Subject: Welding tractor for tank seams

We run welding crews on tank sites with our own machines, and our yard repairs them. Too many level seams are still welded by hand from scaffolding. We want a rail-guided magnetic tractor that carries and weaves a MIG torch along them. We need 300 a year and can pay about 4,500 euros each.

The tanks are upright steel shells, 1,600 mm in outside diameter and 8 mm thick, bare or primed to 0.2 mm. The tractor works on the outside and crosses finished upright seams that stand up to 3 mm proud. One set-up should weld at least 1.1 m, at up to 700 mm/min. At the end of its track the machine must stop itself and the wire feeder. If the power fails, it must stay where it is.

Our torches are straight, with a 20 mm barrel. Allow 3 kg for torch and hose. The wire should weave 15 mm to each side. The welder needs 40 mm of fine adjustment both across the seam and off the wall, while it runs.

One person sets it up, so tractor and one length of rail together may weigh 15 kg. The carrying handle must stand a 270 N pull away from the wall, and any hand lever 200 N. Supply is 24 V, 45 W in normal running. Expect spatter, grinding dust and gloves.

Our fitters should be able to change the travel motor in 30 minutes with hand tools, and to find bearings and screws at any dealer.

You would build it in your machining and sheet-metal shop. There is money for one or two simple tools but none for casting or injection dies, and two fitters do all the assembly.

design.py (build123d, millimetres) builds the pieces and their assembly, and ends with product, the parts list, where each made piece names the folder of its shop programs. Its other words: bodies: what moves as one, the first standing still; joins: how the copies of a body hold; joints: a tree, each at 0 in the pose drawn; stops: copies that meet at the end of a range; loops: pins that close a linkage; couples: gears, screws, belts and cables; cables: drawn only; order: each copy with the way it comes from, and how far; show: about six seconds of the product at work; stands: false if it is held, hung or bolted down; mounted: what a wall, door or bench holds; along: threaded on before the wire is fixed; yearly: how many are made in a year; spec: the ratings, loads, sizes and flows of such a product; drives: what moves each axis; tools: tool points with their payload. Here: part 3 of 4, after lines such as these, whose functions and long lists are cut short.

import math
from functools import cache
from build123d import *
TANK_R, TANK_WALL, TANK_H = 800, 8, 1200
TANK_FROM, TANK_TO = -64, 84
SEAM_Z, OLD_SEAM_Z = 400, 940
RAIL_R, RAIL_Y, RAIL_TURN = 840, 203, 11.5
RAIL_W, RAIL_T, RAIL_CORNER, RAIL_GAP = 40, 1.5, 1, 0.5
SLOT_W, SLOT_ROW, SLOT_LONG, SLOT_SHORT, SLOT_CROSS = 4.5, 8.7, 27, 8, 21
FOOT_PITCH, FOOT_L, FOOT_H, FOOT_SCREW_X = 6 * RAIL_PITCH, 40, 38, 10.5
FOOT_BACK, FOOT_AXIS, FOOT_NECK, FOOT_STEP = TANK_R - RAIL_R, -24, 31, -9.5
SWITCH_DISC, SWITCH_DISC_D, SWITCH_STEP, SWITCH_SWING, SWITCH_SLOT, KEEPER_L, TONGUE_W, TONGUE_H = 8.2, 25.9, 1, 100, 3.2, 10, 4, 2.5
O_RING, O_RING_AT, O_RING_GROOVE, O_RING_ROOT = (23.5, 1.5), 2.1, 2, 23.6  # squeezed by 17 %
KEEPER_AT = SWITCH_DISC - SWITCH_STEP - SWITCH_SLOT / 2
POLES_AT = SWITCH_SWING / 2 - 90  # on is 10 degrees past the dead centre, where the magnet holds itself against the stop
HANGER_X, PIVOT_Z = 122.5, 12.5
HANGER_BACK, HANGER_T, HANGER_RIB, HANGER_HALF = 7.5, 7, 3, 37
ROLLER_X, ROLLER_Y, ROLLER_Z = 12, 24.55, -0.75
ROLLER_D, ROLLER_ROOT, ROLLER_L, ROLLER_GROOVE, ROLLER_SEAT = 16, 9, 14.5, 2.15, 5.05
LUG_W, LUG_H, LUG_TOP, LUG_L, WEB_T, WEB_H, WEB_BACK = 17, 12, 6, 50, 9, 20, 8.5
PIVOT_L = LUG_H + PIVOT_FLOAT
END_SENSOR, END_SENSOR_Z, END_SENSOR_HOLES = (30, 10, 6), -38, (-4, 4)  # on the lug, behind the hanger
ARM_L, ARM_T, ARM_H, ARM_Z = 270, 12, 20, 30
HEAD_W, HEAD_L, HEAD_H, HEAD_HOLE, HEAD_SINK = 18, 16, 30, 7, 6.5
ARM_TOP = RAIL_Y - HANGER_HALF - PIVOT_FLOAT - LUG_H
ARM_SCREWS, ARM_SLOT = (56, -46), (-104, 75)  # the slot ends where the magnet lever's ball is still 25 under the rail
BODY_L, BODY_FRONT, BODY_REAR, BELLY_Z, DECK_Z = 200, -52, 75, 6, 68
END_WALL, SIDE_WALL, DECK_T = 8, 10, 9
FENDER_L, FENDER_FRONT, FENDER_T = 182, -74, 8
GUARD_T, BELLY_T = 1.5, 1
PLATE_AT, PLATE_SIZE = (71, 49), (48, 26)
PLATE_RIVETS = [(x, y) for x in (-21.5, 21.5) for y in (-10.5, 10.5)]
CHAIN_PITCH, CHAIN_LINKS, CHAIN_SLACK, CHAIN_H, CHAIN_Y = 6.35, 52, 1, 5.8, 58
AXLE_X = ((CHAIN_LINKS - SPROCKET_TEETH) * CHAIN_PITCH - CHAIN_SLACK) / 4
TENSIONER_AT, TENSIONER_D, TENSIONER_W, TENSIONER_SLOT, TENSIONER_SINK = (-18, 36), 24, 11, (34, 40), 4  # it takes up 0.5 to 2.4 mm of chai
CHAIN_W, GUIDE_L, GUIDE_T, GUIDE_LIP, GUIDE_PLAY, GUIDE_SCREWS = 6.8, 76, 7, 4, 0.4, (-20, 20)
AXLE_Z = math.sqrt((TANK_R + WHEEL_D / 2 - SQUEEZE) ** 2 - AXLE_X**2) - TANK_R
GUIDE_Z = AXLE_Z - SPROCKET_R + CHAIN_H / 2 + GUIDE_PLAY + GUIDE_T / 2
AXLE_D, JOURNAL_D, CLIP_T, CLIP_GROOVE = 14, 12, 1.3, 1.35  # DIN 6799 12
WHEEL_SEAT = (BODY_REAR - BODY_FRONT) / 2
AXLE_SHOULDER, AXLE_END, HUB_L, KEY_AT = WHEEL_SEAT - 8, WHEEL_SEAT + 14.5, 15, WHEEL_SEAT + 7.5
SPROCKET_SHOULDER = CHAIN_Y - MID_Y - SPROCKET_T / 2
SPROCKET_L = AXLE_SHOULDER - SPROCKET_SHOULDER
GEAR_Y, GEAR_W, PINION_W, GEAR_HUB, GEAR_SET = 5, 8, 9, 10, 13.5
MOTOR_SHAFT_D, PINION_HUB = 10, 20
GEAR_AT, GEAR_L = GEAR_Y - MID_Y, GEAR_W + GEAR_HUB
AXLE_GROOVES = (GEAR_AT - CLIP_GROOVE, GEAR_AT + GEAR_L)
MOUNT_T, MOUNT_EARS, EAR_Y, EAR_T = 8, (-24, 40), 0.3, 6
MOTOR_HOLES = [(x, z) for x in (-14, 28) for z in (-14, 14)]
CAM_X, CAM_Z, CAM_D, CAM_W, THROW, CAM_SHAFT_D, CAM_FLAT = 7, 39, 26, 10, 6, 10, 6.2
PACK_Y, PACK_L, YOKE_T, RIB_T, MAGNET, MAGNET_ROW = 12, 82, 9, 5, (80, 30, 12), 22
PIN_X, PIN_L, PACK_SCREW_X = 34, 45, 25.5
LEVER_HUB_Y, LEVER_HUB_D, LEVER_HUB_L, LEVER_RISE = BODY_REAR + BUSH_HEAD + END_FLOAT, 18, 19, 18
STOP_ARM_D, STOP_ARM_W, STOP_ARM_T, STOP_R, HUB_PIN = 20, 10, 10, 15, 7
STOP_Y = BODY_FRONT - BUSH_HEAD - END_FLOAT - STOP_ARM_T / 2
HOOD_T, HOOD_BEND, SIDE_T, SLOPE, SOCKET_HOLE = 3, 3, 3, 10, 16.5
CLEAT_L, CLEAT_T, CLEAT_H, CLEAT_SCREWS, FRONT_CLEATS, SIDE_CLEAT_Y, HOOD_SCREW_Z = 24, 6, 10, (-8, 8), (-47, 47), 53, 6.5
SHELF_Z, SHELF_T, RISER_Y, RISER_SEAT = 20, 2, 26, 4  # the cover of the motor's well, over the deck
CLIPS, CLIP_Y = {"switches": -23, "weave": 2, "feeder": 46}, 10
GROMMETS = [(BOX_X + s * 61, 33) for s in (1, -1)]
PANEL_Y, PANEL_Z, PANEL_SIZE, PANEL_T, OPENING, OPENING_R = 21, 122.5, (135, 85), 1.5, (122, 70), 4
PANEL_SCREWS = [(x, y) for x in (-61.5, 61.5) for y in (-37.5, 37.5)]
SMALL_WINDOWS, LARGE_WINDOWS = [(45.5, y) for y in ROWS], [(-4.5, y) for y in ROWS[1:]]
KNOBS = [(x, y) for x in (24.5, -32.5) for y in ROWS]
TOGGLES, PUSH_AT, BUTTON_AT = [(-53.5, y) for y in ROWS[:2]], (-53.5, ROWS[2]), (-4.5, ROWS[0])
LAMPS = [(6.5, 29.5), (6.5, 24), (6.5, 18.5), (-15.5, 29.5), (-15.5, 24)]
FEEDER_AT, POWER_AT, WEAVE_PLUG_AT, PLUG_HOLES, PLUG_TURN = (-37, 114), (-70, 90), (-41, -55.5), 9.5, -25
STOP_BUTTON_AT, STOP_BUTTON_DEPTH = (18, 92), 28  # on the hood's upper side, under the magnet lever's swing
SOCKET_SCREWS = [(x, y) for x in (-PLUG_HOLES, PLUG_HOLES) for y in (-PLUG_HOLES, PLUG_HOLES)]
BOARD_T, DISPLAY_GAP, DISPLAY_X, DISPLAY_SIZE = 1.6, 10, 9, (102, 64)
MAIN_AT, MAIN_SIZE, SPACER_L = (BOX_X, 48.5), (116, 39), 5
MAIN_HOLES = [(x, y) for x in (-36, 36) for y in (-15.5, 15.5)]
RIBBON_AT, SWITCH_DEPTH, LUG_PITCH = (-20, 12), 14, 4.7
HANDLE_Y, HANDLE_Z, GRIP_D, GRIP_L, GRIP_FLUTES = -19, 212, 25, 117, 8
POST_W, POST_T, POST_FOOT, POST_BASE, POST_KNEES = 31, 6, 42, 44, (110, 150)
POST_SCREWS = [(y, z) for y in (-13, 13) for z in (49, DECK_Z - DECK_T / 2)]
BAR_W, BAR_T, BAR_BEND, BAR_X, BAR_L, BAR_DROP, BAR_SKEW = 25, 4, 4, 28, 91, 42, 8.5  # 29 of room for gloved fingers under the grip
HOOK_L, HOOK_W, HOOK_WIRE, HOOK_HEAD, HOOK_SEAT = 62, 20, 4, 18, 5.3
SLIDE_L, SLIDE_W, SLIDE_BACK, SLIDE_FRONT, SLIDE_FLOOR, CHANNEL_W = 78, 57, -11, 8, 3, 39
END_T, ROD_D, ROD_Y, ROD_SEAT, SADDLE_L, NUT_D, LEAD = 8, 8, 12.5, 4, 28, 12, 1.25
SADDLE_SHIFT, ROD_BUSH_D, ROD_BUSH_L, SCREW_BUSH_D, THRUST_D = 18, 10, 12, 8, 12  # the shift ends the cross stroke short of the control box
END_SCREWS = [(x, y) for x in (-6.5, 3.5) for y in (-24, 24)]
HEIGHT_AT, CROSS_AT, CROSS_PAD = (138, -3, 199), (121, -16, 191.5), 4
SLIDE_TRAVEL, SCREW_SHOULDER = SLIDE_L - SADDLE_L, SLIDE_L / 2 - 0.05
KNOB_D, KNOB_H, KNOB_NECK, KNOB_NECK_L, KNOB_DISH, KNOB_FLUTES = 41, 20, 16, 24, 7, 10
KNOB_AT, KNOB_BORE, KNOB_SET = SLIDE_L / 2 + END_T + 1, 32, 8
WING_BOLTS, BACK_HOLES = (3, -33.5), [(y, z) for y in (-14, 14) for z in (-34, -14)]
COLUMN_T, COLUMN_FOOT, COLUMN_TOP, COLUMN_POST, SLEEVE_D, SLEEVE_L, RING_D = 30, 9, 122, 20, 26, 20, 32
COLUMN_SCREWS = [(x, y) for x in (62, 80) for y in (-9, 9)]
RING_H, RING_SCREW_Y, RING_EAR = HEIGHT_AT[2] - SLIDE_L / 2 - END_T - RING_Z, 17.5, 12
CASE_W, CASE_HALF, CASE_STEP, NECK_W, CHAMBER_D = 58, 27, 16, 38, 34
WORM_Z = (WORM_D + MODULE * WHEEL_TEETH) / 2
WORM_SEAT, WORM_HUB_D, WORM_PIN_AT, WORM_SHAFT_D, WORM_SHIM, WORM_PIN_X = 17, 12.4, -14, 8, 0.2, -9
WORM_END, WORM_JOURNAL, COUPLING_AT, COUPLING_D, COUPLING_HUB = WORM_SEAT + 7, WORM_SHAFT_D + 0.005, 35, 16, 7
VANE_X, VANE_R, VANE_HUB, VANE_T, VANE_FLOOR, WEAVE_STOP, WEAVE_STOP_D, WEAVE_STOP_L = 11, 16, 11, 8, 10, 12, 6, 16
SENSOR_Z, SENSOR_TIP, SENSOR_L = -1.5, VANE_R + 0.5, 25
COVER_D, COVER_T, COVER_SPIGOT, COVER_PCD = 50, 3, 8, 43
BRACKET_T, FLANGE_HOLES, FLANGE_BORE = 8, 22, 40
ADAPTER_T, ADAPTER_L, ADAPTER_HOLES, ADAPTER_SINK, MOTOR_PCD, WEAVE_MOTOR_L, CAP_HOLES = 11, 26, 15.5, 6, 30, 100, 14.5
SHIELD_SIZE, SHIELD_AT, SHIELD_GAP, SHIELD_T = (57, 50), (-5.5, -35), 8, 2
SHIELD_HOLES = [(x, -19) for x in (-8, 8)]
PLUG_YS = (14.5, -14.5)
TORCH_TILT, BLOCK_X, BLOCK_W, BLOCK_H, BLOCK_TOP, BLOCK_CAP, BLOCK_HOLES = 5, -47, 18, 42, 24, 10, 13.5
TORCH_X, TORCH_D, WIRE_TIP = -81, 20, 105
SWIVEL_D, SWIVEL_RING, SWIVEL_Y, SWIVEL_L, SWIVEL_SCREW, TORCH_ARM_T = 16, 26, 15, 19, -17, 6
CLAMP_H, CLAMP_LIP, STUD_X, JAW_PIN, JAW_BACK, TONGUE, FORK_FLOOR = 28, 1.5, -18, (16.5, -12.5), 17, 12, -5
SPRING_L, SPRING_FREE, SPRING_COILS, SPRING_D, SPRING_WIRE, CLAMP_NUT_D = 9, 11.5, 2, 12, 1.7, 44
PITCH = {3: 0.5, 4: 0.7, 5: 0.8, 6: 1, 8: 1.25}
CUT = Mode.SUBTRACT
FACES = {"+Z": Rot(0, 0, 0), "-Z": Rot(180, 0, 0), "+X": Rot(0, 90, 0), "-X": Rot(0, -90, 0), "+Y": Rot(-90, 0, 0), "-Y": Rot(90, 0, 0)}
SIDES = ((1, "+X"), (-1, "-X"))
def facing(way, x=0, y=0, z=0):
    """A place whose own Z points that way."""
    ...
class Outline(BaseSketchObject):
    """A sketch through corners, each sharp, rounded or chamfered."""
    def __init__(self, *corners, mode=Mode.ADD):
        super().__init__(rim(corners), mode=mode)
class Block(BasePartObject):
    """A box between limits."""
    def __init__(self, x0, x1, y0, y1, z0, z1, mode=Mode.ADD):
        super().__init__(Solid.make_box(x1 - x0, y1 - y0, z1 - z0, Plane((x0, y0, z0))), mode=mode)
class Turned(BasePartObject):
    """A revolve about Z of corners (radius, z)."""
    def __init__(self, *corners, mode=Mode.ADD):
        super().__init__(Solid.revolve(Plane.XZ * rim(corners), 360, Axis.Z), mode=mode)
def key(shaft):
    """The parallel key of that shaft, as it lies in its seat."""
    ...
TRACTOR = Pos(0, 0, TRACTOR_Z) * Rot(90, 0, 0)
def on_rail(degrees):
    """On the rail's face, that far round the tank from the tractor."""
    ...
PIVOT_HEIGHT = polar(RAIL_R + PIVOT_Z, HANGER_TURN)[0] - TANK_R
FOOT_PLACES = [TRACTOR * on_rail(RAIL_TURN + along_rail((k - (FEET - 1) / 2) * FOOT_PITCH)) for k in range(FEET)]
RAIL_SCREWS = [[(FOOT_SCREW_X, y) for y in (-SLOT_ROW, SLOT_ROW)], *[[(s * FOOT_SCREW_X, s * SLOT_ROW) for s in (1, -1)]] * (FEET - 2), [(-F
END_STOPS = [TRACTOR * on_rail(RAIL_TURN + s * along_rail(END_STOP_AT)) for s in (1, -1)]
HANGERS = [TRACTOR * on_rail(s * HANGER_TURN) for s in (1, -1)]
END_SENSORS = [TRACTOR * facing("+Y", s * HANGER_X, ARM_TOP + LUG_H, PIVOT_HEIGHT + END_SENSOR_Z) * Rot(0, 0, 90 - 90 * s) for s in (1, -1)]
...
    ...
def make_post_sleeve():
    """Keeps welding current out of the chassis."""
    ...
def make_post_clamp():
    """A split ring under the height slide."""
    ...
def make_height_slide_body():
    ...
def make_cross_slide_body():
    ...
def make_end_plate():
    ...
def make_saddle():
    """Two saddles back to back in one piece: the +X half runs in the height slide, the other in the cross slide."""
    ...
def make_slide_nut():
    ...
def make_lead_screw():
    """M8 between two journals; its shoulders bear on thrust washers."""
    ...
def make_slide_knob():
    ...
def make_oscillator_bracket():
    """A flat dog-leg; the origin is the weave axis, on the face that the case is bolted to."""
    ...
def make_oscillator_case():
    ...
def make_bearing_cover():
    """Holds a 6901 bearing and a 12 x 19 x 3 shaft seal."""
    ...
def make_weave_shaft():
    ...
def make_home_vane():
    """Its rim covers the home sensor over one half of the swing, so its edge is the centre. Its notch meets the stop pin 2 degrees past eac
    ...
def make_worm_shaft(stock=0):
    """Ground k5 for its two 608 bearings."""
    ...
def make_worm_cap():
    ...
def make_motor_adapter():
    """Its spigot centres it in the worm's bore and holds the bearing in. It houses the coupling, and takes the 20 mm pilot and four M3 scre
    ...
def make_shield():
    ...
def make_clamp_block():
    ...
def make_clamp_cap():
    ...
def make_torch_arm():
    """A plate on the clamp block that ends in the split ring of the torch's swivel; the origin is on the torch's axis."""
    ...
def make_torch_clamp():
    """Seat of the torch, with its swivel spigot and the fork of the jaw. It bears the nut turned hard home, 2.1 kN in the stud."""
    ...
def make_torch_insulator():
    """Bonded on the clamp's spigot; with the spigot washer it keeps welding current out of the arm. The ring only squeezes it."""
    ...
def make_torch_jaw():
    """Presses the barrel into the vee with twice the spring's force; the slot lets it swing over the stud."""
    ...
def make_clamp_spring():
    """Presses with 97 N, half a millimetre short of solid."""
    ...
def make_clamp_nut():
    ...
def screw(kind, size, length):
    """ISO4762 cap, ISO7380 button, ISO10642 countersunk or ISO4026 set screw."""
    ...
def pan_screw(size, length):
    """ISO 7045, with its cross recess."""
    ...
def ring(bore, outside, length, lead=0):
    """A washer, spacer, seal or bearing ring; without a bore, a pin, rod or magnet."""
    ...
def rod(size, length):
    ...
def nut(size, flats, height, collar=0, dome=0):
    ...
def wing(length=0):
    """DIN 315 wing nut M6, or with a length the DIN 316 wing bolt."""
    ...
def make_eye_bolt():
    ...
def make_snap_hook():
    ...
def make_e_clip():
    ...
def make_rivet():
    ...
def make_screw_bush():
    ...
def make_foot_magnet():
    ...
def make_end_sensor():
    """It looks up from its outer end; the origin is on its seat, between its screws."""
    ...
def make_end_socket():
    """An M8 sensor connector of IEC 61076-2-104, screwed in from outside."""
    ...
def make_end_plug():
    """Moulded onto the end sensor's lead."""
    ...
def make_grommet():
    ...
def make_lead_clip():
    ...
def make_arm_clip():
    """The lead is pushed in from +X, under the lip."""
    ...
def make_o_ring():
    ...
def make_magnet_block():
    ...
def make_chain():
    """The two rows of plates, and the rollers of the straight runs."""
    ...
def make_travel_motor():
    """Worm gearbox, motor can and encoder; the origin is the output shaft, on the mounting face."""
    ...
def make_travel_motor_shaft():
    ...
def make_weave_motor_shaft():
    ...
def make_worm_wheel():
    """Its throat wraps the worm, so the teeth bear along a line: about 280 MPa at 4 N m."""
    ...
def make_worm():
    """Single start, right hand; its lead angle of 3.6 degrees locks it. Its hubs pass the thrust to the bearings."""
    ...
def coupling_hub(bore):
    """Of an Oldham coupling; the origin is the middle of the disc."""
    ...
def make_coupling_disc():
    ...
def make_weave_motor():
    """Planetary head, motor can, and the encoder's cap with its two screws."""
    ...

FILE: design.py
def make_home_sensor():
    with BuildPart() as sensor:
        Turned((0, 0), (2.5, 0), (2.5, SENSOR_L - 2), (2, SENSOR_L - 2), (2, SENSOR_L), (0, SENSOR_L))
    return sensor.part


def make_feeder_socket():
    with BuildPart() as socket:
        Turned((0, -13), (6, -13), (6, -8), (8, -8), (8, 0), (9.5, 0), (9.5, 3), (8.5, 3), (8.5, 5), (9.5, 5), (9.5, 16, 1.5), (0, 16))
    return socket.part


def make_weave_socket():
    with BuildPart() as socket:
        with BuildSketch():
            RectangleRounded(25, 25, 3)
            with Locations(*SOCKET_SCREWS):
                Circle(1.6, mode=CUT)
        extrude(amount=2)
        Turned((0, -12), (8, -12), (8, 12), (0, 12))
    return socket.part


def make_power_socket():
    """The same shell, under its ribbed screw cap."""
    shell = make_weave_socket()
    with BuildPart() as socket:
        add(shell)
        Turned((0, 6), (10, 6, -0.5), (10, 17.5, 1.5), (0, 17.5))
        with PolarLocations(10.3, 18):
            Turned((0, 6), (0.8, 6), (0.8, 17.5), (0, 17.5), mode=CUT)
    return socket.part


def make_stop_button():
    """It goes in from outside; its nut comes over the tags from inside."""
    end = 4 - STOP_BUTTON_DEPTH
    with BuildPart() as button:
        Turned((0, end), (7, end), (7, -8), (8, -8), (8, 0), (11, 0), (11, 4), (8, 4), (8, 12), (14.5, 12), (14.5, 25, 8), (0, 25))
        with GridLocations(5, 0, 2, 1):
            Block(-0.4, 0.4, -1, 1, -STOP_BUTTON_DEPTH, end)
    return button.part


def make_weave_plug():
    with BuildPart() as plug:
        Turned((8, 5), (10, 5, -0.5), (10, 14, -0.5), (8, 14), (8, 27, 5), (0, 27), (0, 12), (8, 12))
        with Locations(facing("-X", z=20)):
            Turned((0, 0), (6.5, 0), (6.5, 11), (5, 11), (4.5, 17), (0, 17))
    return plug.part


def make_potentiometer():
    with BuildPart() as pot:
        Block(-4.8, 4.8, -5.5, 5.5, -DISPLAY_GAP, 0)
        Turned((0, 0), (3.5, 0), (3.5, 5), (3, 5), (3, 14, -0.5), (0, 14))
    return pot.part


def make_panel_knob():
    with BuildPart() as knob:
        Turned((6.1, 0.5), (8, 0.5), (8, 3.2), (6.3, 4.6), (5.5, 16, 1), (0, 16), (0, 12.5), (3, 12.5), (3, 3.8), (6.1, 3))
        Block(-0.4, 0.4, 2, 7, 15.5, 16, mode=CUT)
    return knob.part


def make_toggle():
    with BuildPart() as switch:
        Block(-4, 4, -6.5, 6.5, -10, 0)
        with GridLocations(0, LUG_PITCH, 1, 3):
            Block(-1, 1, -0.4, 0.4, -SWITCH_DEPTH, -10)
        Turned((0, 0), (3, 0), (3, 7), (1.35, 7), (1.7, 16.5, 1.5), (0, 16.5))
    return switch.part


def make_push_switch():
    with BuildPart() as switch:
        Turned((0, -10), (4.75, -10), (4.75, 0), (3.5, 0), (3.5, 5), (2, 5), (2, 9.5), (0, 9.5))
        with GridLocations(0, LUG_PITCH / 2, 1, 2):
            Block(-1, 1, -0.3, 0.3, -SWITCH_DEPTH, -10)
    return switch.part


def make_mode_button():
    with BuildPart() as button:
        Block(-4, 4, -4, 4, -DISPLAY_GAP, -3)
        Turned((0, -3), (3.3, -3), (3.3, 8, 1.5), (0, 8))
    return button.part


def make_lamp():
    with BuildPart() as lamp:
        Turned((0, -DISPLAY_GAP), (2, -DISPLAY_GAP), (2, -0.5), (1.5, -0.5), (1.5, 3, 1.4), (0, 3))
    return lamp.part


def make_torch_body():
    with BuildPart() as body:
        Turned((0, -50), (TORCH_D / 2, -50, -1), (TORCH_D / 2, 38, -1), (0, 38))
    return body.part


def make_torch_nozzle():
    with BuildPart() as nozzle:
        Turned((0, -50), (9, -50), (9, -76), (7, -90), (5.5, -90), (5.5, -66), (3, -66), (3, -88, -1.5), (0, -88))
    return nozzle.part


def make_torch_tail():
    barbs = [c for z in (54, 62, 70) for c in ((5, z), (6.2, z), (5, z + 6))]
    with BuildPart() as tail:
        with BuildSketch(Plane.XY.offset(38)):
            RegularPolygon(7, 6, major_radius=False)
        extrude(amount=7)
        Turned((0, 45), (5, 45), *barbs, (5, 85, -0.6), (3, 85), (3, 50), (0, 50))
    return tail.part

def make_tank_wall():
    """Three courses of the shell: the open groove that is to be welded, and the finished seam above it."""
    r, inside = TANK_R, TANK_R - TANK_WALL
    with BuildPart() as wall:
        with BuildSketch(Plane.XZ.rotated((0, 0, TANK_FROM - 90))):
            Outline((inside, 0), (r, 0), (r, SEAM_Z - 7), (r - 6, SEAM_Z - 1), (r - 6, SEAM_Z + 1), (r, SEAM_Z + 7),
                    (r, OLD_SEAM_Z - 9), (r + 3, OLD_SEAM_Z, 8), (r, OLD_SEAM_Z + 9), (r, TANK_H), (inside, TANK_H))
        revolve(axis=Axis.Z, revolution_arc=TANK_TO - TANK_FROM)
    return wall.part


if __name__ == "__main__":
    foot, switch, hanger, roller = make_rail_foot(), make_foot_switch(), make_hanger_plate(), make_roller()
    bracket, arm, eye, clip = make_hanger_bracket(), make_guide_arm(), make_eye_bolt(), make_e_clip()
    axle, hub, tyre, sprocket = make_axle(), make_wheel_hub(), make_tyre(), make_sprocket()
    block, bush, rotor, foot_plug = make_magnet_block(), make_lever_bush(), make_foot_magnet(), make_foot_plug()
    sensor, end_socket, rivet, screw_bush = make_end_sensor(), make_end_socket(), make_rivet(), make_screw_bush()
    rotor_sleeve, o_ring, pivot, end_plug = make_rotor_sleeve(), make_o_ring(), make_pivot_sleeve(), make_end_plug()
    cleat, grommet, lead_clip, arm_clip = make_hood_cleat(), make_grommet(), make_lead_clip(), make_arm_clip()
    small, large, pot, dial = make_small_window(), make_large_window(), make_potentiometer(), make_panel_knob()
    toggle, lamp, cover, end_stop = make_toggle(), make_lamp(), make_bearing_cover(), make_rail_stop()
    plate, slide_nut, lead_screw, knob = make_end_plate(), make_slide_nut(), make_lead_screw(), make_slide_knob()
    arm_face, web_face, stud_y, stud_z = BODY_L / 2 + ARM_T, HANGER_X + WEB_T / 2, ARM_TOP - HEAD_L / 2, ARM_Z - HEAD_HOLE
    post_face, bracket_face = -BODY_L / 2 - POST_T, SLIDE_BACK - CROSS_PAD - BRACKET_T
    switches = [f * facing("+Y", 0, FOOT_H / 2, FOOT_AXIS) for f in FOOT_PLACES]
    pivots = [h * facing("+Y", 0, -HANGER_HALF - PIVOT_L, PIVOT_Z) for h in HANGERS]
    tensioner_seat = TENSIONER * facing("-Z", z=TENSIONER_SINK - SIDE_WALL)
    roller_ends = [r * FACES[way] * Pos(0, 0, ROLLER_L / 2) for r in ROLLERS for way in ("+Z", "-Z")]
    covers, shield = [CASE * c for c in COVERS_ON_CASE], CASE * facing("-Y", 0, -CASE_HALF - SHIELD_GAP)
    adapter, worm_cap = WORM * Pos(0, 0, CASE_HALF), WORM * facing("-Z", z=-CASE_HALF)
    coupling = [WORM * facing("-Z", z=COUPLING_AT), WORM * Pos(0, 0, COUPLING_AT) * Rot(0, 0, 90)]
    short_screws = [e * Pos(x, y, END_T - 4) for k, e in enumerate(SLIDE_ENDS) for x, y in END_SCREWS if k != 1 or (-x, y) not in RING_HOLES]

    assembly = Compound(children=[
        Pos(0, TANK_R, 0) * make_tank_wall(),  # Tank wall-1
        TRACTOR * on_rail(RAIL_TURN) * make_rail(),  # Rail-1
        *[f * foot for f in FOOT_PLACES],  # Rail foot
        *[f * Pos(x, y, -0.03) * pan_screw(4, 8) for f, holes in zip(FOOT_PLACES, RAIL_SCREWS) for x, y in holes],  # Rail screw
        *[e * Pos(0, 0, -RAIL_T - 0.02) * end_stop for e in END_STOPS],  # Rail stop
        *[e * Pos(0, y, -0.02) * pan_screw(4, 8) for e in END_STOPS for y in (-SLOT_ROW, SLOT_ROW)],  # Stop screw
        *[s * Pos(0, 0, -SWITCH_DISC) * Rot(0, 0, SWITCH_SWING / 2 + POLES_AT) * rotor for s in switches],  # Foot magnet
        *[s * Pos(0, 0, -SWITCH_DISC) * rotor_sleeve for s in switches],  # Rotor sleeve
        *[s * Rot(0, 0, SWITCH_SWING / 2) * switch for s in switches],  # Foot switch
        *[s * Pos(0, 0, -O_RING_AT) * o_ring for s in switches],  # Foot seal
        *[s * facing("+X", FOOT_L / 2, 0, -KEEPER_AT) * screw("ISO4762", 3, KEEPER_L) for s in switches],  # Switch keeper
        *[s * Pos(0, 0, -FOOT_H) * foot_plug for s in switches],  # Foot plug

        *[h * hanger for h in HANGERS],  # Hanger plate
        *[r * roller for r in ROLLERS],  # Roller
        *[e * Pos(0, 0, -5) * ring(5, 6.9, 5) for e in roller_ends],  # Roller bearing inner
        *[e * Pos(0, 0, -5) * ring(7, 11, 5, 0.3) for e in roller_ends],  # Roller bearing outer
        *[r * Pos(0, 0, 5 - ROLLER_L / 2) * ring(5.1, 6.6, ROLLER_L - 10) for r in ROLLERS],  # Roller spacer
        *[e * ring(5.1, 6.8, 1) for e in roller_ends],  # Roller shim
        *[r * Pos(0, 0, HANGER_BACK - ROLLER_Z) * ring(5.3, 10, 1) for r in ROLLERS],  # Roller washer
        *[r * Pos(0, 0, HANGER_BACK + HANGER_T - ROLLER_Z) * screw("ISO4762", 5, 30) for r in ROLLERS],  # Roller screw
        *[e * Pos(0, 0, 1) * nut(5, 8, 4.7, collar=6.2) for e in roller_ends[1::2]],  # Roller nut
        *[TRACTOR * Pos(s * HANGER_X, ARM_TOP, PIVOT_HEIGHT) * bracket for s, way in SIDES],  # Hanger bracket
        *[p * pivot for p in pivots],  # Pivot sleeve
        *[p * FACES["-Z"] * screw("ISO4762", 5, 25) for p in pivots],  # Swivel screw
        *[e * sensor for e in END_SENSORS],  # End sensor
        *[e * Pos(x, 0, END_SENSOR[2]) * screw("ISO10642", 3, 12) for e in END_SENSORS for x in END_SENSOR_HOLES],  # End sensor screw
        *[TRACTOR * Pos(s * BODY_L / 2, 0, ARM_Z) * Rot(0, 90 - 90 * s, 0) * arm for s, way in SIDES],  # Guide arm
        *[c * arm_clip for c in ARM_CLIPS],  # Arm clip
        *[TRACTOR * facing(way, -s * (BODY_L / 2 + HEAD_SINK), stud_y, stud_z) * screw("ISO4762", 6, 30) for s, way in SIDES[::-1]],  # Hanger screw
        *[TRACTOR * facing(way, s * web_face, stud_y, stud_z) * ring(6.4, 12, 1.6) for s, way in SIDES],  # Hanger washer
        *[TRACTOR * facing(way, s * (web_face + 1.6), stud_y, stud_z) * Rot(0, 0, 30 - 30 * s) * wing() for s, way in SIDES],  # Hanger wing nut

        TRACTOR * make_chassis(),  # Chassis-1
        *[TRACTOR * facing(way, s * arm_face, ARM_SCREWS[0], ARM_Z) * Rot(0, 0, 20) * eye for s, way in SIDES],  # Eye bolt
        *[TRACTOR * facing(way, s * arm_face, ARM_SCREWS[1], ARM_Z) * ring(6.4, 12, 1.6) for s, way in SIDES],  # Arm washer
        *[TRACTOR * facing(way, s * (arm_face + 1.6), ARM_SCREWS[1], ARM_Z) * Rot(0, 0, 40) * wing(25) for s, way in SIDES],  # Arm wing bolt
        TRACTOR * Pos(0, 0, BELLY_Z - BELLY_T) * make_belly_plate(),  # Belly plate-1
        *[TRACTOR * facing("-Z", x, y, BELLY_Z - BELLY_T) * screw("ISO7380", 3, 8) for x, y in BELLY_SCREWS],  # Belly screw
        TRACTOR * facing("-Y", 0, FENDER_FRONT) * make_spatter_guard(),  # Spatter guard-1
        *[TRACTOR * facing("-Y", x, FENDER_FRONT - GUARD_T, z) * screw("ISO7380", 3, 8) for x, z in GUARD_SCREWS],  # Guard screw
        TRACTOR * Pos(*PLATE_AT, DECK_Z) * make_nameplate(),  # Nameplate-1
        *[TRACTOR * Pos(*PLATE_AT, DECK_Z + 1) * Pos(x, y) * rivet for x, y in PLATE_RIVETS],  # Nameplate rivet
        *[e * end_socket for e in END_SOCKETS],  # End socket
        *[e * end_plug for e in END_SOCKETS],  # End plug
        *[TRACTOR * Pos(x, y, DECK_Z) * grommet for x, y in GROMMETS],  # Deck grommet

        *[a * axle for a in AXLES],  # Axle
        *[w * Pos(0, 0, -8) * ring(12, 17.1, 8) for w in WHEELS],  # Axle bearing inner
        *[w * Pos(0, 0, -8) * ring(17.3, 28, 8, 0.3) for w in WHEELS],  # Axle bearing outer
        *[w * Pos(0, 0, KEY_AT - WHEEL_SEAT) * key(JOURNAL_D) for w in WHEELS],  # Wheel key
        *[w * hub for w in WHEELS],  # Wheel hub
        *[w * tyre for w in WHEELS],  # Tyre
        *[w * Pos(0, 0, HUB_L) * ring(5.3, 15, 1.2) for w in WHEELS],  # Wheel washer
        *[w * Pos(0, 0, HUB_L + 1.2) * screw("ISO7380", 5, 10) for w in WHEELS],  # Wheel screw
        *[a * Pos(0, 0, SPROCKET_SHOULDER) * sprocket for a in AXLES],  # Sprocket
        *[a * Pos(0, 0, SPROCKET_SHOULDER + SPROCKET_L / 2) * key(JOURNAL_D) for a in AXLES],  # Sprocket key
        TRACTOR * facing("-Y", 0, CHAIN_Y, AXLE_Z) * make_chain(),  # Chain-1
        TENSIONER * make_chain_tensioner(),  # Chain tensioner-1
        tensioner_seat * ring(5.3, 10, 1),  # Tensioner washer-1
        tensioner_seat * Pos(0, 0, 1) * screw("ISO7380", 5, 16),  # Tensioner screw-1
        TRACTOR * Pos(0, BODY_REAR - SIDE_WALL, GUIDE_Z) * make_chain_guide(),  # Chain guide-1
        *[TRACTOR * facing("+Y", x, BODY_REAR, GUIDE_Z) * screw("ISO10642", 3, 20) for x in GUIDE_SCREWS],  # Guide screw
        AXLES[0] * Pos(0, 0, GEAR_AT) * make_axle_gear(),  # Axle gear-1
        AXLES[0] * Pos(0, 0, GEAR_AT + GEAR_L / 2) * key(AXLE_D),  # Gear key-1
        *[AXLES[0] * Pos(0, 0, z + (CLIP_GROOVE - CLIP_T) / 2) * clip for z in AXLE_GROOVES],  # Gear clip
        MOTOR * make_travel_motor(),  # Travel motor-1
        MOTOR * make_travel_motor_shaft(),  # Travel motor shaft-1
        MOTOR * make_motor_mount(),  # Motor mount-1
        *[MOTOR * Pos(x, y, MOUNT_T) * screw("ISO10642", 4, 16) for x, y in MOTOR_HOLES],  # Travel motor screw
        *[TRACTOR * Pos(x - AXLE_X, EAR_Y, DECK_Z + EAR_T) * screw("ISO4762", 4, 12) for x in MOUNT_EARS],  # Mount screw
        MOTOR * Pos(0, 0, MOUNT_T + 0.5) * make_pinion(),  # Pinion-1
        MOTOR * Pos(0, 0, MOUNT_T + GEAR_L / 2) * key(MOTOR_SHAFT_D),  # Pinion key-1
        MOTOR * facing("-X", -PINION_HUB / 2, 0, MOUNT_T + 0.5 + GEAR_SET) * screw("ISO4026", 5, 5),  # Pinion set screw-1

        *[TRACTOR * Pos(CAM_X + x, PACK_Y, DECK_Z - PIN_L) * ring(0, 8, PIN_L, 0.8) for x in (-PIN_X, PIN_X)],  # Guide pin
        PACK * make_stirrup(),  # Stirrup-1
        PACK * make_magnet_yoke(),  # Magnet yoke-1
        *[PACK * Pos(0, y, -YOKE_T - MAGNET[2] / 2) * block for y in (-MAGNET_ROW, MAGNET_ROW)],  # Magnet block
        *[PACK * facing("-Z", x, 0, -YOKE_T - RIB_T) * screw("ISO4762", 4, 20) for x in (-PACK_SCREW_X, PACK_SCREW_X)],  # Pack screw
        *[TRACTOR * facing(way, CAM_X, y, CAM_Z) * bush for way, y in (("+Y", BODY_REAR), ("-Y", BODY_FRONT))],  # Lever bush
        CAM_SHAFT * make_cam_shaft(),  # Cam shaft-1
        CAM_SHAFT * Pos(0, THROW, PACK_Y) * make_cam(),  # Cam-1
        CAM_SHAFT * facing("+Y", 0, CAM_SHAFT_D / 2 + 11, PACK_Y) * screw("ISO4026", 6, 12),  # Cam set screw-1
        CAM_SHAFT * Pos(0, 0, STOP_Y) * make_stop_arm(),  # Stop arm-1
        CAM_SHAFT * facing("+X", -STOP_ARM_D / 2, 0, STOP_Y) * ring(0, 4, STOP_ARM_D, 0.4),  # Stop arm pin-1
        *[TRACTOR * facing("-Y", x, BODY_FRONT + SIDE_WALL, z) * ring(0, 8, 24, 0.8) for x, z in STOPS],  # Stop pin
        CAM_SHAFT * Pos(0, 0, LEVER_HUB_Y) * make_lever_hub(),  # Lever hub-1
        CAM_SHAFT * facing("+X", -LEVER_HUB_D / 2, 0, LEVER_HUB_Y + HUB_PIN) * ring(0, 4, LEVER_HUB_D, 0.4),  # Hub pin-1
        CAM_SHAFT * Pos(0, 0, LEVER_HUB_Y) * LEVER_SEAT * make_lever(),  # Lever-1

        BOX * make_hood(),  # Hood-1
        TRACTOR * Pos(SIDE_XS[0], 0, DECK_Z) * make_socket_side(),  # Socket side-1
        TRACTOR * Pos(SIDE_XS[1], 0, DECK_Z) * make_hood_side(),  # Hood side-1
        BOX * make_well_cover(),  # Well cover-1
        *[BOX * Pos(x, CLIP_Y, SHELF_Z + SHELF_T) * lead_clip for x in CLIPS.values()],  # Lead clip
        BOX * make_hood_gasket(),  # Hood gasket-1
        BOX * Pos(0, RISER_Y) * make_lead_seal(),  # Lead seal-1
        *[BOX * c * cleat for c in CLEATS_ON_BOX],  # Hood cleat
        *[BOX * h * Pos(0, 0, CLEAT_H) * screw("ISO4762", 3, 16) for h in CLEAT_HOLES],  # Cleat screw
        *[BOX * c * facing("-Y", 0, -HOOD_T, HOOD_SCREW_Z) * screw("ISO7380", 3, 8) for c in CLEATS_ON_BOX],  # Hood screw
        POWER_SOCKET * make_power_socket(),  # Power socket-1
        STOP_BUTTON * make_stop_button(),  # Stop button-1
        STOP_BUTTON * facing("-Z", z=-HOOD_T) * nut(16, 19, 3),  # Stop nut-1
        FEEDER_SOCKET * make_feeder_socket(),  # Feeder socket-1
        FEEDER_SOCKET * facing("-Z", z=-SIDE_T) * nut(16, 19, 3),  # Socket nut-1
        WEAVE_SOCKET * make_weave_socket(),  # Weave socket-1
        *[s * Pos(x, y, 2) * screw("ISO7380", 3, 5) for s in (WEAVE_SOCKET, POWER_SOCKET) for x, y in SOCKET_SCREWS],  # Socket screw
        WEAVE_SOCKET * Rot(0, 0, PLUG_TURN) * make_weave_plug(),  # Weave plug-1
        MAIN_BOARD * make_main_board(),  # Main board-1
        *[MAIN_BOARD * Pos(x, y, -SPACER_L) * ring(3.2, 6, SPACER_L) for x, y in MAIN_HOLES],  # Board spacer
        *[MAIN_BOARD * Pos(x, y, BOARD_T) * screw("ISO4762", 3, 12) for x, y in MAIN_HOLES],  # Board screw
        BOX * ROOF_ON_BOX * make_panel_gasket(),  # Panel gasket-1
        PANEL * make_panel(),  # Panel-1
        *[PANEL * Pos(x, y) * screw("ISO7380", 3, 6) for x, y in PANEL_SCREWS],  # Panel screw
        *[PANEL * Pos(x, y, -PANEL_T) * small for x, y in SMALL_WINDOWS],  # Small window
        *[PANEL * Pos(x, y, -PANEL_T) * large for x, y in LARGE_WINDOWS],  # Large window
        DISPLAY_BOARD * make_display_board(),  # Display board-1
        *[PANEL * Pos(x, y, -PANEL_T) * pot for x, y in KNOBS],  # Potentiometer
        *[PANEL * Pos(x, y) * nut(7, 10, 2) for x, y in KNOBS],  # Potentiometer nut
        *[PANEL * Pos(x, y) * dial for x, y in KNOBS],  # Panel knob
        *[PANEL * Pos(x, y, -PANEL_T) * lamp for x, y in LAMPS],  # Lamp
        PANEL * Pos(*BUTTON_AT, -PANEL_T) * make_mode_button(),  # Mode button-1
        *[PANEL * Pos(x, y, -PANEL_T) * toggle for x, y in TOGGLES],  # Toggle switch
        *[PANEL * Pos(x, y) * nut(6, 8, 1.6) for x, y in TOGGLES],  # Toggle nut
        PANEL * Pos(*PUSH_AT, -PANEL_T) * make_push_switch(),  # Start button-1
        PANEL * Pos(PUSH_AT) * nut(7, 10, 2),  # Button nut-1

        TRACTOR * Pos(-BODY_L / 2, 0, 0) * make_handle_post(),  # Handle post-1
        *[TRACTOR * facing("-X", post_face, y, z) * screw("ISO4762", 5, 16) for y, z in POST_SCREWS],  # Post screw
        TRACTOR * facing("+X", -BODY_L / 2, HANDLE_Y, HANDLE_Z) * make_grip(),  # Grip-1
        TRACTOR * facing("-X", post_face - 9, HANDLE_Y, HANDLE_Z) * rod(8, 45),  # Grip stud-1
        TRACTOR * facing("-X", post_face, HANDLE_Y, HANDLE_Z) * nut(8, 13, 6.4, dome=16),  # Grip nut-1
        BAR * make_hook_bar(),  # Hook bar-1
        TRACTOR * facing("-X", post_face, BAR_HOLE.Y, BAR_HOLE.Z) * ring(6.4, 12, 1.6),  # Bar washer-1
        TRACTOR * facing("-X", post_face - 1.6, BAR_HOLE.Y, BAR_HOLE.Z) * screw("ISO4762", 6, 20),  # Bar screw-1
        TRACTOR * facing("+X", BAR_T - BODY_L / 2, BAR_HOLE.Y, BAR_HOLE.Z) * nut(6, 10, 5.2, collar=7),  # Bar nut-1
        HOOK * Pos(0, HOOK_SEAT, HOOK_WIRE / 2) * make_snap_hook(),  # Snap hook-1
        HOOK * make_hook_bolt(),  # Hook bolt-1
        HOOK * facing("-Z", z=-BAR_T) * Rot(0, 0, 90) * wing(),  # Hook wing nut-1

        TRACTOR * Pos(*HEIGHT_AT[:2], DECK_Z) * make_slide_column(),  # Slide column-1
        *[TRACTOR * Pos(x, HEIGHT_AT[1] + y, DECK_Z + COLUMN_FOOT) * screw("ISO4762", 5, 20) for x, y in COLUMN_SCREWS],  # Column screw
        RING * make_post_sleeve(),  # Post sleeve-1
        RING * make_post_clamp(),  # Post clamp-1
        RING * facing("+X", RING_EAR, RING_SCREW_Y, SLEEVE_L / 2) * ring(6.4, 12, 1.6),  # Ring washer-1
        RING * facing("+X", RING_EAR + 1.6, RING_SCREW_Y, SLEEVE_L / 2) * screw("ISO4762", 6, 25),  # Ring screw-1
        *[RING * facing("-Z", x, y) * screw("ISO4762", 3, 45) for x, y in RING_HOLES],  # Clamp tie screw
        HEIGHT * make_height_slide_body(),  # Height slide body-1
        CROSS * make_cross_slide_body(),  # Cross slide body-1
        *[e * plate for e in SLIDE_ENDS],  # End plate
        *[e * screw("ISO4762", 3, 12) for e in short_screws],  # End plate screw
        *[s * Pos(0, y, -SLIDE_L / 2 - ROD_SEAT) * ring(0, ROD_D, SLIDE_L + 2 * ROD_SEAT, 0.5) for s in SLIDES for y in (-ROD_Y, ROD_Y)],  # Guide rod
        SADDLE * make_saddle(),  # Saddle-1
        *[SADDLE * half * slide_nut for half in ON_SADDLE],  # Slide nut
        *[SADDLE * half * Pos(0, y) * FACES[way] * Pos(0, 0, SADDLE_L / 2 - ROD_BUSH_L) * ring(ROD_D + 0.02, ROD_BUSH_D + 0.03, ROD_BUSH_L, 0.3) for half in ON_SADDLE for way in ("+Z", "-Z") for y in (-ROD_Y, ROD_Y)],  # Rod bush
        *[e * Pos(0, 0, 1) * screw_bush for e in SLIDE_ENDS],  # Screw bush
        *[e * Pos(0, 0, SCREW_SHOULDER - SLIDE_L / 2) * ring(6.05, THRUST_D, 1) for e in SLIDE_ENDS],  # Thrust washer
        *[s * lead_screw for s in SLIDES],  # Lead screw
        *[s * Pos(0, 0, KNOB_AT) * knob for s in SLIDES],  # Slide knob
        *[s * facing("+X", 7.5, 0, KNOB_AT + KNOB_SET) * screw("ISO4026", 4, 5) for s in SLIDES],  # Knob set screw
        *[s * Pos(0, 0, KNOB_AT + KNOB_NECK_L + KNOB_H - KNOB_DISH) * nut(4, 7, 3.2, dome=8) for s in SLIDES],  # Knob nut
        *[CROSS * facing("-X", bracket_face, 0, z) * ring(6.4, 12, 1.6) for z in WING_BOLTS],  # Bracket washer
        *[CROSS * facing("-X", bracket_face - 1.6, 0, z) * Rot(0, 0, 60) * wing(16) for z in WING_BOLTS],  # Bracket wing bolt

        CASE * Pos(CASE_W / 2, 0, 0) * make_oscillator_bracket(),  # Oscillator bracket-1
        *[CASE * facing("+X", CASE_W / 2 + BRACKET_T, y, z) * screw("ISO10642", 4, 16) for y, z in FLANGE_SCREWS],  # Flange screw
        CASE * make_oscillator_case(),  # Oscillator case-1
        *[c * cover for c in covers],  # Bearing cover
        *[c * Pos(x, y) * screw("ISO10642", 3, 8) for c in covers for x, y in COVER_SCREWS],  # Cover screw
        *[c * Pos(0, 0, -COVER_T - COVER_SPIGOT) * ring(12, 15.8, 6) for c in covers],  # Weave bearing inner
        *[c * Pos(0, 0, -COVER_T - COVER_SPIGOT) * ring(16, 24, 6, 0.3) for c in covers],  # Weave bearing outer

        *[c * Pos(0, 0, 6.3 - COVER_T - COVER_SPIGOT) * ring(12, 19, 3) for c in covers],  # Shaft seal
        CASE * FACES["+X"] * make_weave_shaft(),  # Weave shaft-1
        CASE * FACES["+X"] * make_worm_wheel(),  # Worm wheel-1
        CASE * facing("+Y", WORM_PIN_X, -11) * ring(0, 4, 22, 0.4),  # Wheel pin-1
        CASE * facing("+X", VANE_X) * make_home_vane(),  # Home vane-1
        CASE * Pos(VANE_X, 0, -VANE_FLOOR + 0.5) * ring(0, 4, 20, 0.4),  # Vane pin-1
        CASE * Pos(VANE_X, 0, -CASE_HALF) * ring(0, WEAVE_STOP_D, WEAVE_STOP_L, 0.6),  # Weave stop pin-1
        CASE * facing("+Y", VANE_X, SENSOR_TIP, SENSOR_Z) * make_home_sensor(),  # Home sensor-1
        CASE * facing("+Y", VANE_X, CASE_HALF, SENSOR_Z) * nut(5, 8, 2.5),  # Sensor nut-1
        WORM * make_worm(),  # Worm-1
        WORM * make_worm_shaft(),  # Worm shaft-1
        WORM * facing("+X", -6, 0, WORM_PIN_AT) * ring(0, 3, 12, 0.3),  # Worm pin-1
        *[WORM * Pos(0, 0, z) * ring(8, 12.5, 7) for z in (-WORM_END, WORM_SEAT)],  # Worm bearing inner
        *[WORM * Pos(0, 0, z) * ring(12.7, 22, 7, 0.3) for z in (-WORM_END, WORM_SEAT)],  # Worm bearing outer
        WORM * Pos(0, 0, WORM_END) * ring(18, 21.9, WORM_SHIM),  # Worm shim-1
        coupling[0] * coupling_hub(WORM_SHAFT_D),  # Worm coupling hub-1
        coupling[1] * coupling_hub(6),  # Motor coupling hub-1
        WORM * Pos(0, 0, COUPLING_AT) * make_coupling_disc(),  # Coupling disc-1
        *[c * facing("+X", d / 2 + 3.5, 0, COUPLING_HUB) * screw("ISO4026", 3, 4) for c, d in zip(coupling, (WORM_SHAFT_D, 6))],  # Coupling set screw
        worm_cap * make_worm_cap(),  # Worm cap-1
        *[worm_cap * Pos(x, 0, 3) * screw("ISO10642", 3, 8) for x in (-CAP_HOLES, CAP_HOLES)],  # Cap screw
        *[CASE * Pos(0, y, WORM_Z + NECK_W / 2) * screw("ISO7380", 5, 6) for y in PLUG_YS],  # Grease plug
        adapter * make_motor_adapter(),  # Motor adapter-1
        *[adapter * Pos(x, y, ADAPTER_T) * screw("ISO4762", 3, 16) for x, y in ADAPTER_SCREWS],  # Adapter screw
        *[adapter * facing("-Z", x, y, ADAPTER_SINK) * screw("ISO4762", 3, 25) for x, y in MOTOR_SCREWS],  # Weave motor screw
        adapter * Pos(0, 0, ADAPTER_L) * make_weave_motor(),  # Weave motor-1
        adapter * facing("-Z", z=ADAPTER_L) * Rot(0, 0, -90) * make_weave_motor_shaft(),  # Weave motor shaft-1
        shield * make_shield(),  # Shield-1
        *[shield * Pos(x, y, -SHIELD_GAP) * ring(4.2, 8, SHIELD_GAP) for x, y in SHIELD_HOLES],  # Shield spacer
        *[shield * Pos(x, y, SHIELD_T) * screw("ISO7380", 4, 16) for x, y in SHIELD_HOLES],  # Shield screw

        BLOCK * make_clamp_block(),  # Clamp block-1
        BLOCK * make_clamp_cap(),  # Clamp cap-1
        *[BLOCK * facing("-Y", 0, -BLOCK_CAP, z) * screw("ISO4762", 6, 20) for z in (-BLOCK_HOLES, BLOCK_HOLES)],  # Block screw
        TORCH * make_torch_arm(),  # Torch arm-1
        *[BLOCK * facing("+Y", 0, BLOCK_TOP + TORCH_ARM_T, z) * screw("ISO4762", 6, 16) for z in (-BLOCK_HOLES, BLOCK_HOLES)],  # Torch arm screw
        TORCH * Pos(SWIVEL_SCREW, SWIVEL_Y + SWIVEL_L / 2, 8) * screw("ISO4762", 5, 16),  # Torch swivel screw-1
        TORCH * make_torch_clamp(),  # Torch clamp-1
        TORCH * facing("+Y", 0, SWIVEL_Y) * make_torch_insulator(),  # Torch insulator-1
        TORCH * facing("+Y", 0, SWIVEL_Y + SWIVEL_L + 0.1) * ring(6.4, 22, 1.6),  # Spigot washer-1
        TORCH * facing("+Y", 0, SWIVEL_Y + SWIVEL_L + 1.7) * screw("ISO7380", 6, 12),  # Spigot screw-1
        TORCH * make_torch_jaw(),  # Torch jaw-1
        TORCH * Pos(*JAW_PIN, -CLAMP_H / 2) * ring(0, 4, CLAMP_H, 0.4),  # Jaw pin-1
        TORCH * facing("+Y", STUD_X, CLAMP_LIP + 12) * rod(6, 60),  # Clamp stud-1
        TORCH * facing("-Y", STUD_X, -JAW_BACK) * make_clamp_spring(),  # Clamp spring-1
        TORCH * facing("-Y", STUD_X, -JAW_BACK - SPRING_L) * make_clamp_nut(),  # Clamp nut-1
        TORCH * make_torch_body(),  # Torch body-1
        TORCH * make_torch_nozzle(),  # Torch nozzle-1
        TORCH * make_torch_tail(),  # Torch tail-1
    ])


# ---------------------------------------------------------------- The product

ALU, SHEET_ALU, STEEL, SHAFT_STEEL, TURNING_STEEL = "aluminium 6061-T6", "aluminium 5052-H32", "mild steel S235", "steel C45", "free-cutting steel 11SMnPb30"
STRONG_PLATE, STRONG_BAR, LAMINATE = "structural steel S355", "alloy steel 42CrMo4", "phenolic laminate"  # the bar is bought quenched and tempered
BRIGHT, BLACK, ZINC = "aluminium", "black paint", "zinc steel"

MADE = {
    "Rail": ("stainless spring steel 301", "stainless steel"), "Rail foot": (STEEL, "blackened steel"), "Rail stop": (STEEL, "blackened steel"), "Foot switch": (ALU, BLACK), "Foot plug": (SHEET_ALU, BLACK),
    "Rotor sleeve": ("brass C360", "brass"), "Pivot sleeve": ("stainless steel 303", "stainless steel"), "Chain guide": ("acetal (POM)", "white plastic"),
    "Hanger plate": (ALU, BRIGHT), "Roller": ("case-hardening steel 16MnCr5", "blackened steel"), "Hanger bracket": (ALU, BRIGHT), "Guide arm": (ALU, BLACK),
    "Chassis": (ALU, BLACK), "Belly plate": ("stainless steel 304", "stainless steel"), "Spatter guard": ("stainless steel 304", "stainless steel"),
    "Nameplate": (SHEET_ALU, BRIGHT), "Axle": (SHAFT_STEEL, "blackened steel"), "Wheel hub": (ALU, BRIGHT), "Tyre": ("silicone", "#2a2d28 rubber"),
    "Sprocket": (SHAFT_STEEL, "blackened steel"), "Axle gear": (SHAFT_STEEL, "blackened steel"), "Pinion": (SHAFT_STEEL, "blackened steel"), "Motor mount": (ALU, BRIGHT),
    "Stirrup": ("phosphor bronze", "bronze"), "Magnet yoke": (STEEL, ZINC), "Chain tensioner": ("brass C360", "brass"), "Lever bush": (LAMINATE, "black plastic"), "Stop arm": (SHAFT_STEEL, "blackened steel"),
    "Cam shaft": (STRONG_BAR, "blackened steel"), "Cam": (SHAFT_STEEL, "blackened steel"), "Lever hub": (TURNING_STEEL, "chrome"), "Lever": (STRONG_BAR, "chrome"),
    "Hood": (SHEET_ALU, BLACK), "Hood side": (SHEET_ALU, BLACK), "Socket side": (SHEET_ALU, BLACK), "Panel": (SHEET_ALU, "#f0e8dc paint"),
    "Well cover": (SHEET_ALU, BLACK), "Hood cleat": (ALU, BRIGHT), "Hood gasket": ("foam", "black rubber"), "Panel gasket": ("foam", "black rubber"), "Lead seal": ("foam", "black rubber"),
    "Small window": ("acrylic", "#8c1a14 plastic"), "Large window": ("acrylic", "#6e1014 plastic"), "Main board": ("FR4", "green plastic"), "Display board": ("FR4", "green plastic"),
    "Handle post": (STRONG_PLATE, BLACK), "Grip": (LAMINATE, "black plastic"), "Hook bar": (STRONG_PLATE, ZINC), "Hook bolt": (TURNING_STEEL, ZINC),
    "Slide column": (ALU, BRIGHT), "Post sleeve": (LAMINATE, "#7a3a22 plastic"), "Post clamp": (ALU, BRIGHT),
    "Height slide body": (ALU, BRIGHT), "Cross slide body": (ALU, BRIGHT), "End plate": (ALU, BRIGHT), "Saddle": (ALU, BRIGHT),
    "Slide nut": ("phosphor bronze", "bronze"), "Lead screw": (STRONG_BAR, ZINC), "Slide knob": (ALU, BRIGHT),
    "Oscillator bracket": (ALU, BRIGHT), "Oscillator case": (ALU, BLACK), "Bearing cover": (ALU, BLACK), "Weave shaft": (SHAFT_STEEL, "blackened steel"),
    "Home vane": (SHAFT_STEEL, "blackened steel"), "Worm shaft": (SHAFT_STEEL, "steel"), "Worm cap": (ALU, BLACK), "Motor adapter": (ALU, BLACK), "Shield": (STEEL, BLACK),
    "Clamp block": (ALU, BRIGHT), "Clamp cap": (ALU, BRIGHT), "Torch arm": (ALU, BLACK), "Torch clamp": (ALU, BLACK), "Torch insulator": (LAMINATE, "black plastic"),
    "Torch jaw": (ALU, BLACK), "Clamp spring": ("spring steel", ZINC), "Clamp nut": (ALU, BRIGHT),
}
STANDARD = {
    "Rail screw": "ISO7045 M4x8", "Stop screw": "ISO7045 M4x8", "Switch keeper": "ISO4762 M3x10", "Foot seal": "ORING 23.5x1.5", "Roller washer": "ISO7089 M5", "Roller bearing inner": "BEARING 685", "Roller bearing outer": "BEARING 685",
    "Roller screw": "ISO4762 M5x30", "Roller nut": "ISO7040 M5", "Swivel screw": "ISO4762 M5x25", "Hanger screw": "ISO4762 M6x30", "Hanger washer": "ISO7089 M6",
    "Hanger wing nut": "DIN315 M6", "End sensor screw": "ISO10642 M3x12", "Arm washer": "ISO7089 M6", "Belly screw": "ISO7380 M3x8", "Guard screw": "ISO7380 M3x8",
    "Axle bearing inner": "BEARING 6001", "Axle bearing outer": "BEARING 6001", "Wheel screw": "ISO7380 M5x10", "Tensioner screw": "ISO7380 M5x16", "Tensioner washer": "ISO7089 M5", "Guide screw": "ISO10642 M3x20",
    "Gear clip": "DIN6799 12", "Travel motor screw": "ISO10642 M4x16", "Mount screw": "ISO4762 M4x12", "Pinion set screw": "ISO4026 M5x5",
    "Guide pin": "ISO2338 8x45", "Pack screw": "ISO4762 M4x20", "Cam set screw": "ISO4026 M6x12",
    "Cleat screw": "ISO4762 M3x16", "Hood screw": "ISO7380 M3x8", "Socket screw": "ISO7380 M3x5", "Board screw": "ISO4762 M3x12", "Panel screw": "ISO7380 M3x6",
    "Post screw": "ISO4762 M5x16", "Grip stud": "ROD M8x45", "Grip nut": "DIN1587 M8",
    "Bar washer": "ISO7089 M6", "Bar screw": "ISO4762 M6x20", "Bar nut": "ISO7040 M6", "Hook wing nut": "DIN315 M6", "Column screw": "ISO4762 M5x20",
    "Ring washer": "ISO7089 M6", "Ring screw": "ISO4762 M6x25", "Clamp tie screw": "ISO4762 M3x45", "End plate screw": "ISO4762 M3x12",
    "Knob set screw": "ISO4026 M4x5", "Knob nut": "DIN1587 M4", "Bracket washer": "ISO7089 M6", "Flange screw": "ISO10642 M4x16", "Cover screw": "ISO10642 M3x8",
    "Weave bearing inner": "BEARING 6901", "Weave bearing outer": "BEARING 6901", "Wheel pin": "ISO2338 4x22", "Weave stop pin": "ISO2338 6x16", "Coupling set screw": "ISO4026 M3x4",
    "Worm bearing inner": "BEARING 608", "Worm bearing outer": "BEARING 608", "Sensor nut": "ISO4035 M5x0.5", "Cap screw": "ISO10642 M3x8", "Grease plug": "ISO7380 M5x6",
    "Adapter screw": "ISO4762 M3x16", "Weave motor screw": "ISO4762 M3x25", "Shield screw": "ISO7380 M4x16", "Block screw": "ISO4762 M6x20",
    "Torch arm screw": "ISO4762 M6x16", "Torch swivel screw": "ISO4762 M5x16", "Spigot screw": "ISO7380 M6x12", "Clamp stud": "ROD M6x60",
}


def thread(male, d, z0, z1, x=0, y=0, pitch=None):
    return {"male": male, "d": d, "pitch": pitch or PITCH[d], "from": [x, y, z0], "to": [x, y, z1]}


def unit(name, material, finish, grams, *threads):
    return {"bought": name, "material": material, "finish": finish, "grams": grams, **({"threads": list(threads)} if threads else {})}


TRAVEL_MOTOR = "DC motor 24 V 20 W with worm gearbox 670:1, 6 rpm, 4 N m, keyed 10 mm shaft and Hall encoder"
WEAVE_MOTOR = "DC motor 38 mm 24 V 20 W with planetary gearbox 14:1, 330 rpm, 0.35 N m, and Hall encoder"
TORCH_UNIT = "straight MIG machine torch, 20 mm barrel"
UNITS = {
    "Tank wall": {"bought": "tank shell 1600 x 8, the work", "material": STEEL, "finish": "#b4b8b2 paint", "prop": True},
    "Foot magnet": unit("neodymium rotor magnet 25 x 28 N42H, magnetised across, along its drive slot", "steel", "nickel", 101),
    "End sensor": unit("flat inductive sensor 30 x 10 x 6, range 3, NPN normally closed, 24 V 10 mA", "ABS", "black plastic", 5),
    "End socket": unit("front-mounted M8 panel socket, 3 poles 3 A, sealed, with its leads", "brass", "nickel", 6, thread(True, 8, 0, -END_WALL, pitch=1), thread(True, 8, 3, 10, pitch=1)),
    "End plug": unit("angled M8 plug, 3 poles 3 A, keyed, with a brass screw ring", "brass", "black plastic", 5, thread(False, 8, 4, 10, pitch=1)),
    "Deck grommet": unit("split grommet for a lead of 2.5 in a hole of 7", "rubber EPDM", "black rubber", 0.5),
    "Lead clip": unit("self-adhesive cable clip 19 x 19", "PA6", "white plastic", 1),
    "Arm clip": unit("self-adhesive cable clip 10 x 10 for a lead of 2.5, on acrylic foam tape", "PA6", "black plastic", 0.3),
    "Nameplate rivet": unit("round head grooved pin ISO8746 2x5", "steel", ZINC, 0.2),
    "Roller spacer": unit("hardened spacer sleeve 5 x 6.6 x 4.5", "steel", "steel", 0.5),
    "Roller shim": unit("hardened shim washer 5 x 6.8 x 1", "steel", "steel", 0.1),
    "Eye bolt": unit("eye bolt M6x20", "steel", "blackened steel", 13, thread(True, 6, 0, -20)),
    "Arm wing bolt": unit("wing bolt DIN316 M6x25", "steel", "brass", 12, thread(True, 6, 0, -25)),
    "Bracket wing bolt": unit("wing bolt DIN316 M6x16", "steel", "brass", 10, thread(True, 6, 0, -16)),
    "Wheel key": unit("parallel key DIN6885 4x4x10", "steel", "steel", 1.2),
    "Sprocket key": unit("parallel key DIN6885 4x4x10", "steel", "steel", 1.2),
    "Gear key": unit("parallel key DIN6885 5x5x14", "steel", "steel", 2.5),
    "Pinion key": unit("parallel key DIN6885 3x3x14", "steel", "steel", 0.9),
    "Wheel washer": unit("washer DIN9021 M5", "steel", ZINC, 1.5),
    "Spigot washer": unit("insulating washer 6.4 x 22 x 1.6", LAMINATE, "black plastic", 0.8),
    "Chain": unit(f"roller chain 04C, {CHAIN_LINKS} links", "steel", "steel", 50),
    "Travel motor": unit(TRAVEL_MOTOR, "steel", ZINC, 390, *[thread(False, 4, 0, -9, x, y) for x, y in MOTOR_HOLES]),
    "Travel motor shaft": unit(TRAVEL_MOTOR, "steel", "steel", 28),
    "Magnet block": unit("neodymium magnet 80 x 30 x 12 N48SH", "steel", "nickel", 216),
    "Stop pin": unit("hardened dowel pin ISO8734 8x24", "steel", "steel", 9.4),
    "Stop arm pin": unit("spring pin ISO8752 4x20", "spring steel", "blackened steel", 1.2),
    "Vane pin": unit("spring pin ISO8752 4x20", "spring steel", "blackened steel", 1.2),
    "Hub pin": unit("spring pin ISO8752 4x18", "spring steel", "blackened steel", 1.1),
    "Jaw pin": unit("spring pin ISO8752 4x28", "spring steel", "blackened steel", 1.6),
    "Power socket": unit("flanged circular socket 16 mm, 2 poles 5 A, with its cap", "zinc", "#33382a paint", 24),
    "Feeder socket": unit("circular panel socket GX16, 3 poles 5 A, with its cap", "zinc", "black rubber", 16, thread(True, 16, 0, -8, pitch=1)),
    "Socket nut": unit("panel nut M16x1", "brass", "nickel", 3, thread(False, 16, 0, 3, pitch=1)),
    "Stop button": unit("sealed latching mushroom stop button for a hole of 16, head 29, normally closed, 3 A 30 V DC", "ABS", "#e0281e plastic", 25, thread(True, 16, 0, -8, pitch=1)),
    "Stop nut": unit("panel nut M16x1", "brass", "nickel", 3, thread(False, 16, 0, 3, pitch=1)),
    "Weave socket": unit("flanged circular socket 16 mm, 8 poles 3 A", "zinc", "#33382a paint", 18),
    "Weave plug": unit("angled circular plug 16 mm, 8 poles 3 A, keyed", "zinc", "#33382a paint", 24),
    "Board spacer": unit("spacer 3.2 x 6 x 5", "PA6", "white plastic", 0.1),
    "Potentiometer": unit("potentiometer 9 mm 10k, M7 bush", "steel", "green plastic", 5, thread(True, 7, 0, 5, pitch=0.75)),
    "Potentiometer nut": unit("panel nut M7x0.75", "steel", ZINC, 0.7, thread(False, 7, 0, 2, pitch=0.75)),
    "Toggle switch": unit("toggle switch 5 A 28 V, M6 bush", "steel", "nickel", 4, thread(True, 6, 0, 7, pitch=0.75)),
    "Toggle nut": unit("panel nut M6x0.75", "brass", "nickel", 0.4, thread(False, 6, 0, 1.6, pitch=0.75)),
    "Start button": unit("push switch 1 A 28 V, M7 bush", "brass", "nickel", 3, thread(True, 7, 0, 5, pitch=0.75)),
    "Button nut": unit("panel nut M7x0.75", "steel", ZINC, 0.7, thread(False, 7, 0, 2, pitch=0.75)),
    "Panel knob": unit("skirted push-on knob 16 mm for a 6 mm shaft", "ABS", "black plastic", 2),
    "Lamp": unit("LED 3 mm red, on its spacer", "PC", "#5a0c0c plastic", 0.2),
    "Mode button": unit("push button 8 x 8 with red cap", "ABS", "#e0281e plastic", 1),
    "Snap hook": unit("snap hook 4 x 60", "steel", "chrome", 14),
    "Guide rod": unit("hardened ground shaft 8 x 86", "steel", "steel", 34),
    "Rod bush": unit("PTFE-lined plain bush 8 x 10 x 12", "steel", "bronze", 2.4),
    "Screw bush": unit("PTFE-lined flanged bush 6 x 8 x 7", "steel", "bronze", 1.7),
    "Thrust washer": unit("hardened thrust washer 6 x 12 x 1", "steel", "steel", 0.7),
    "Worm": unit("hardened and ground worm, module 1, one start, bore 8", "steel", "steel", 28),
    "Worm wheel": unit("throated worm wheel, module 1, 30 teeth, bore 14", "phosphor bronze", "bronze", 58),
    "Worm pin": unit("spring pin ISO8752 3x12", "spring steel", "blackened steel", 0.4),
    "Worm shim": unit("shim ring 18 x 22 x 0.2, picked to leave no end float", "steel", "steel", 0.2),
    "Worm coupling hub": unit("Oldham coupling hub 16, bore 8, 0.7 N m", "aluminium", BRIGHT, 3, {**thread(False, 3, 0, 0), "from": [8, 0, COUPLING_HUB], "to": [4, 0, COUPLING_HUB]}),
    "Motor coupling hub": unit("Oldham coupling hub 16, bore 6, 0.7 N m", "aluminium", BRIGHT, 3.5, {**thread(False, 3, 0, 0), "from": [8, 0, COUPLING_HUB], "to": [3, 0, COUPLING_HUB]}),
    "Coupling disc": unit("Oldham coupling disc 16", "acetal (POM)", "black plastic", 1.4),
    "Shaft seal": unit("shaft seal 12 x 19 x 3", "rubber NBR", "black rubber", 1),
    "Home sensor": unit("inductive sensor M5x0.5 x 25, range 1.5, NPN, 24 V 10 mA", "stainless steel", "steel", 4, thread(True, 5, 0, SENSOR_L - 2, pitch=0.5)),
    "Weave motor": unit(WEAVE_MOTOR, "steel", BLACK, 450, *[thread(False, 3, 0, 7, x, y) for x, y in MOTOR_SCREWS]),
    "Weave motor shaft": unit(WEAVE_MOTOR, "steel", "steel", 7),
    "Shield spacer": unit("spacer 4.2 x 8 x 8", "steel", "blackened steel", 2),
    "Torch body": unit(TORCH_UNIT, "brass", "black plastic", 130),
    "Torch nozzle": unit(TORCH_UNIT, "copper", "copper", 50),
    "Torch tail": unit(TORCH_UNIT, "copper", "copper", 35),
}
pieces = {name: {"folder": name.lower().replace(" ", "_"), "material": material, "finish": finish} for name, (material, finish) in MADE.items()}
pieces |= {name: {"bought": bought} for name, bought in STANDARD.items()} | UNITS
for name in ("Rail screw", "Stop screw", "Roller screw", "Swivel screw", "Hanger screw", "Panel screw", "Block screw", "Torch arm screw", "Bar screw", "Ring screw"):
    pieces[name]["finish"] = ZINC
pieces["Hanger washer"]["finish"] = "brass"
pieces["Lead screw"]["threads"] = [thread(True, 8, -SLIDE_L / 2, SLIDE_L / 2), thread(True, 4, KNOB_AT + KNOB_BORE, KNOB_AT + KNOB_BORE + 9.5)]
pieces["Grip"]["threads"] = [thread(False, 8, 0, 31)]
pieces["Hook bolt"]["threads"] = [thread(True, 6, -3, -13)]
pieces["Slide nut"]["threads"] = [thread(False, 8, -10, 10)]


def copies(name, *numbers):
    return [f"{name}-{n}" for n in numbers or (1,)]


def every(name, count):
    return copies(name, *range(1, count + 1))


def one_each(*names):
    return [f"{name}-1" for name in names]


def spot(place, x=0, y=0, z=0):
    return (place * Pos(x, y, z)).position


def way(place, x=0, y=0, z=0):
    return spot(place, x, y, z) - spot(place)


RIGHT, LEFT, UP, DOWN, OUT, IN = [1, 0, 0], [-1, 0, 0], [0, 0, 1], [0, 0, -1], [0, -1, 0], [0, 1, 0]
OFF_PANEL, UNDER_PANEL = way(PANEL, z=1), way(PANEL, z=-1)
ABOVE, BELOW, TORCH_UP = way(HOLDER, y=1), way(HOLDER, y=-1), way(HOLDER, z=1)


def put(names, coming, travel=40):
    return {"put": [names] if isinstance(names, str) else names, "from": coming, "travel": travel}


def first(name):
    return {"put": [name]}
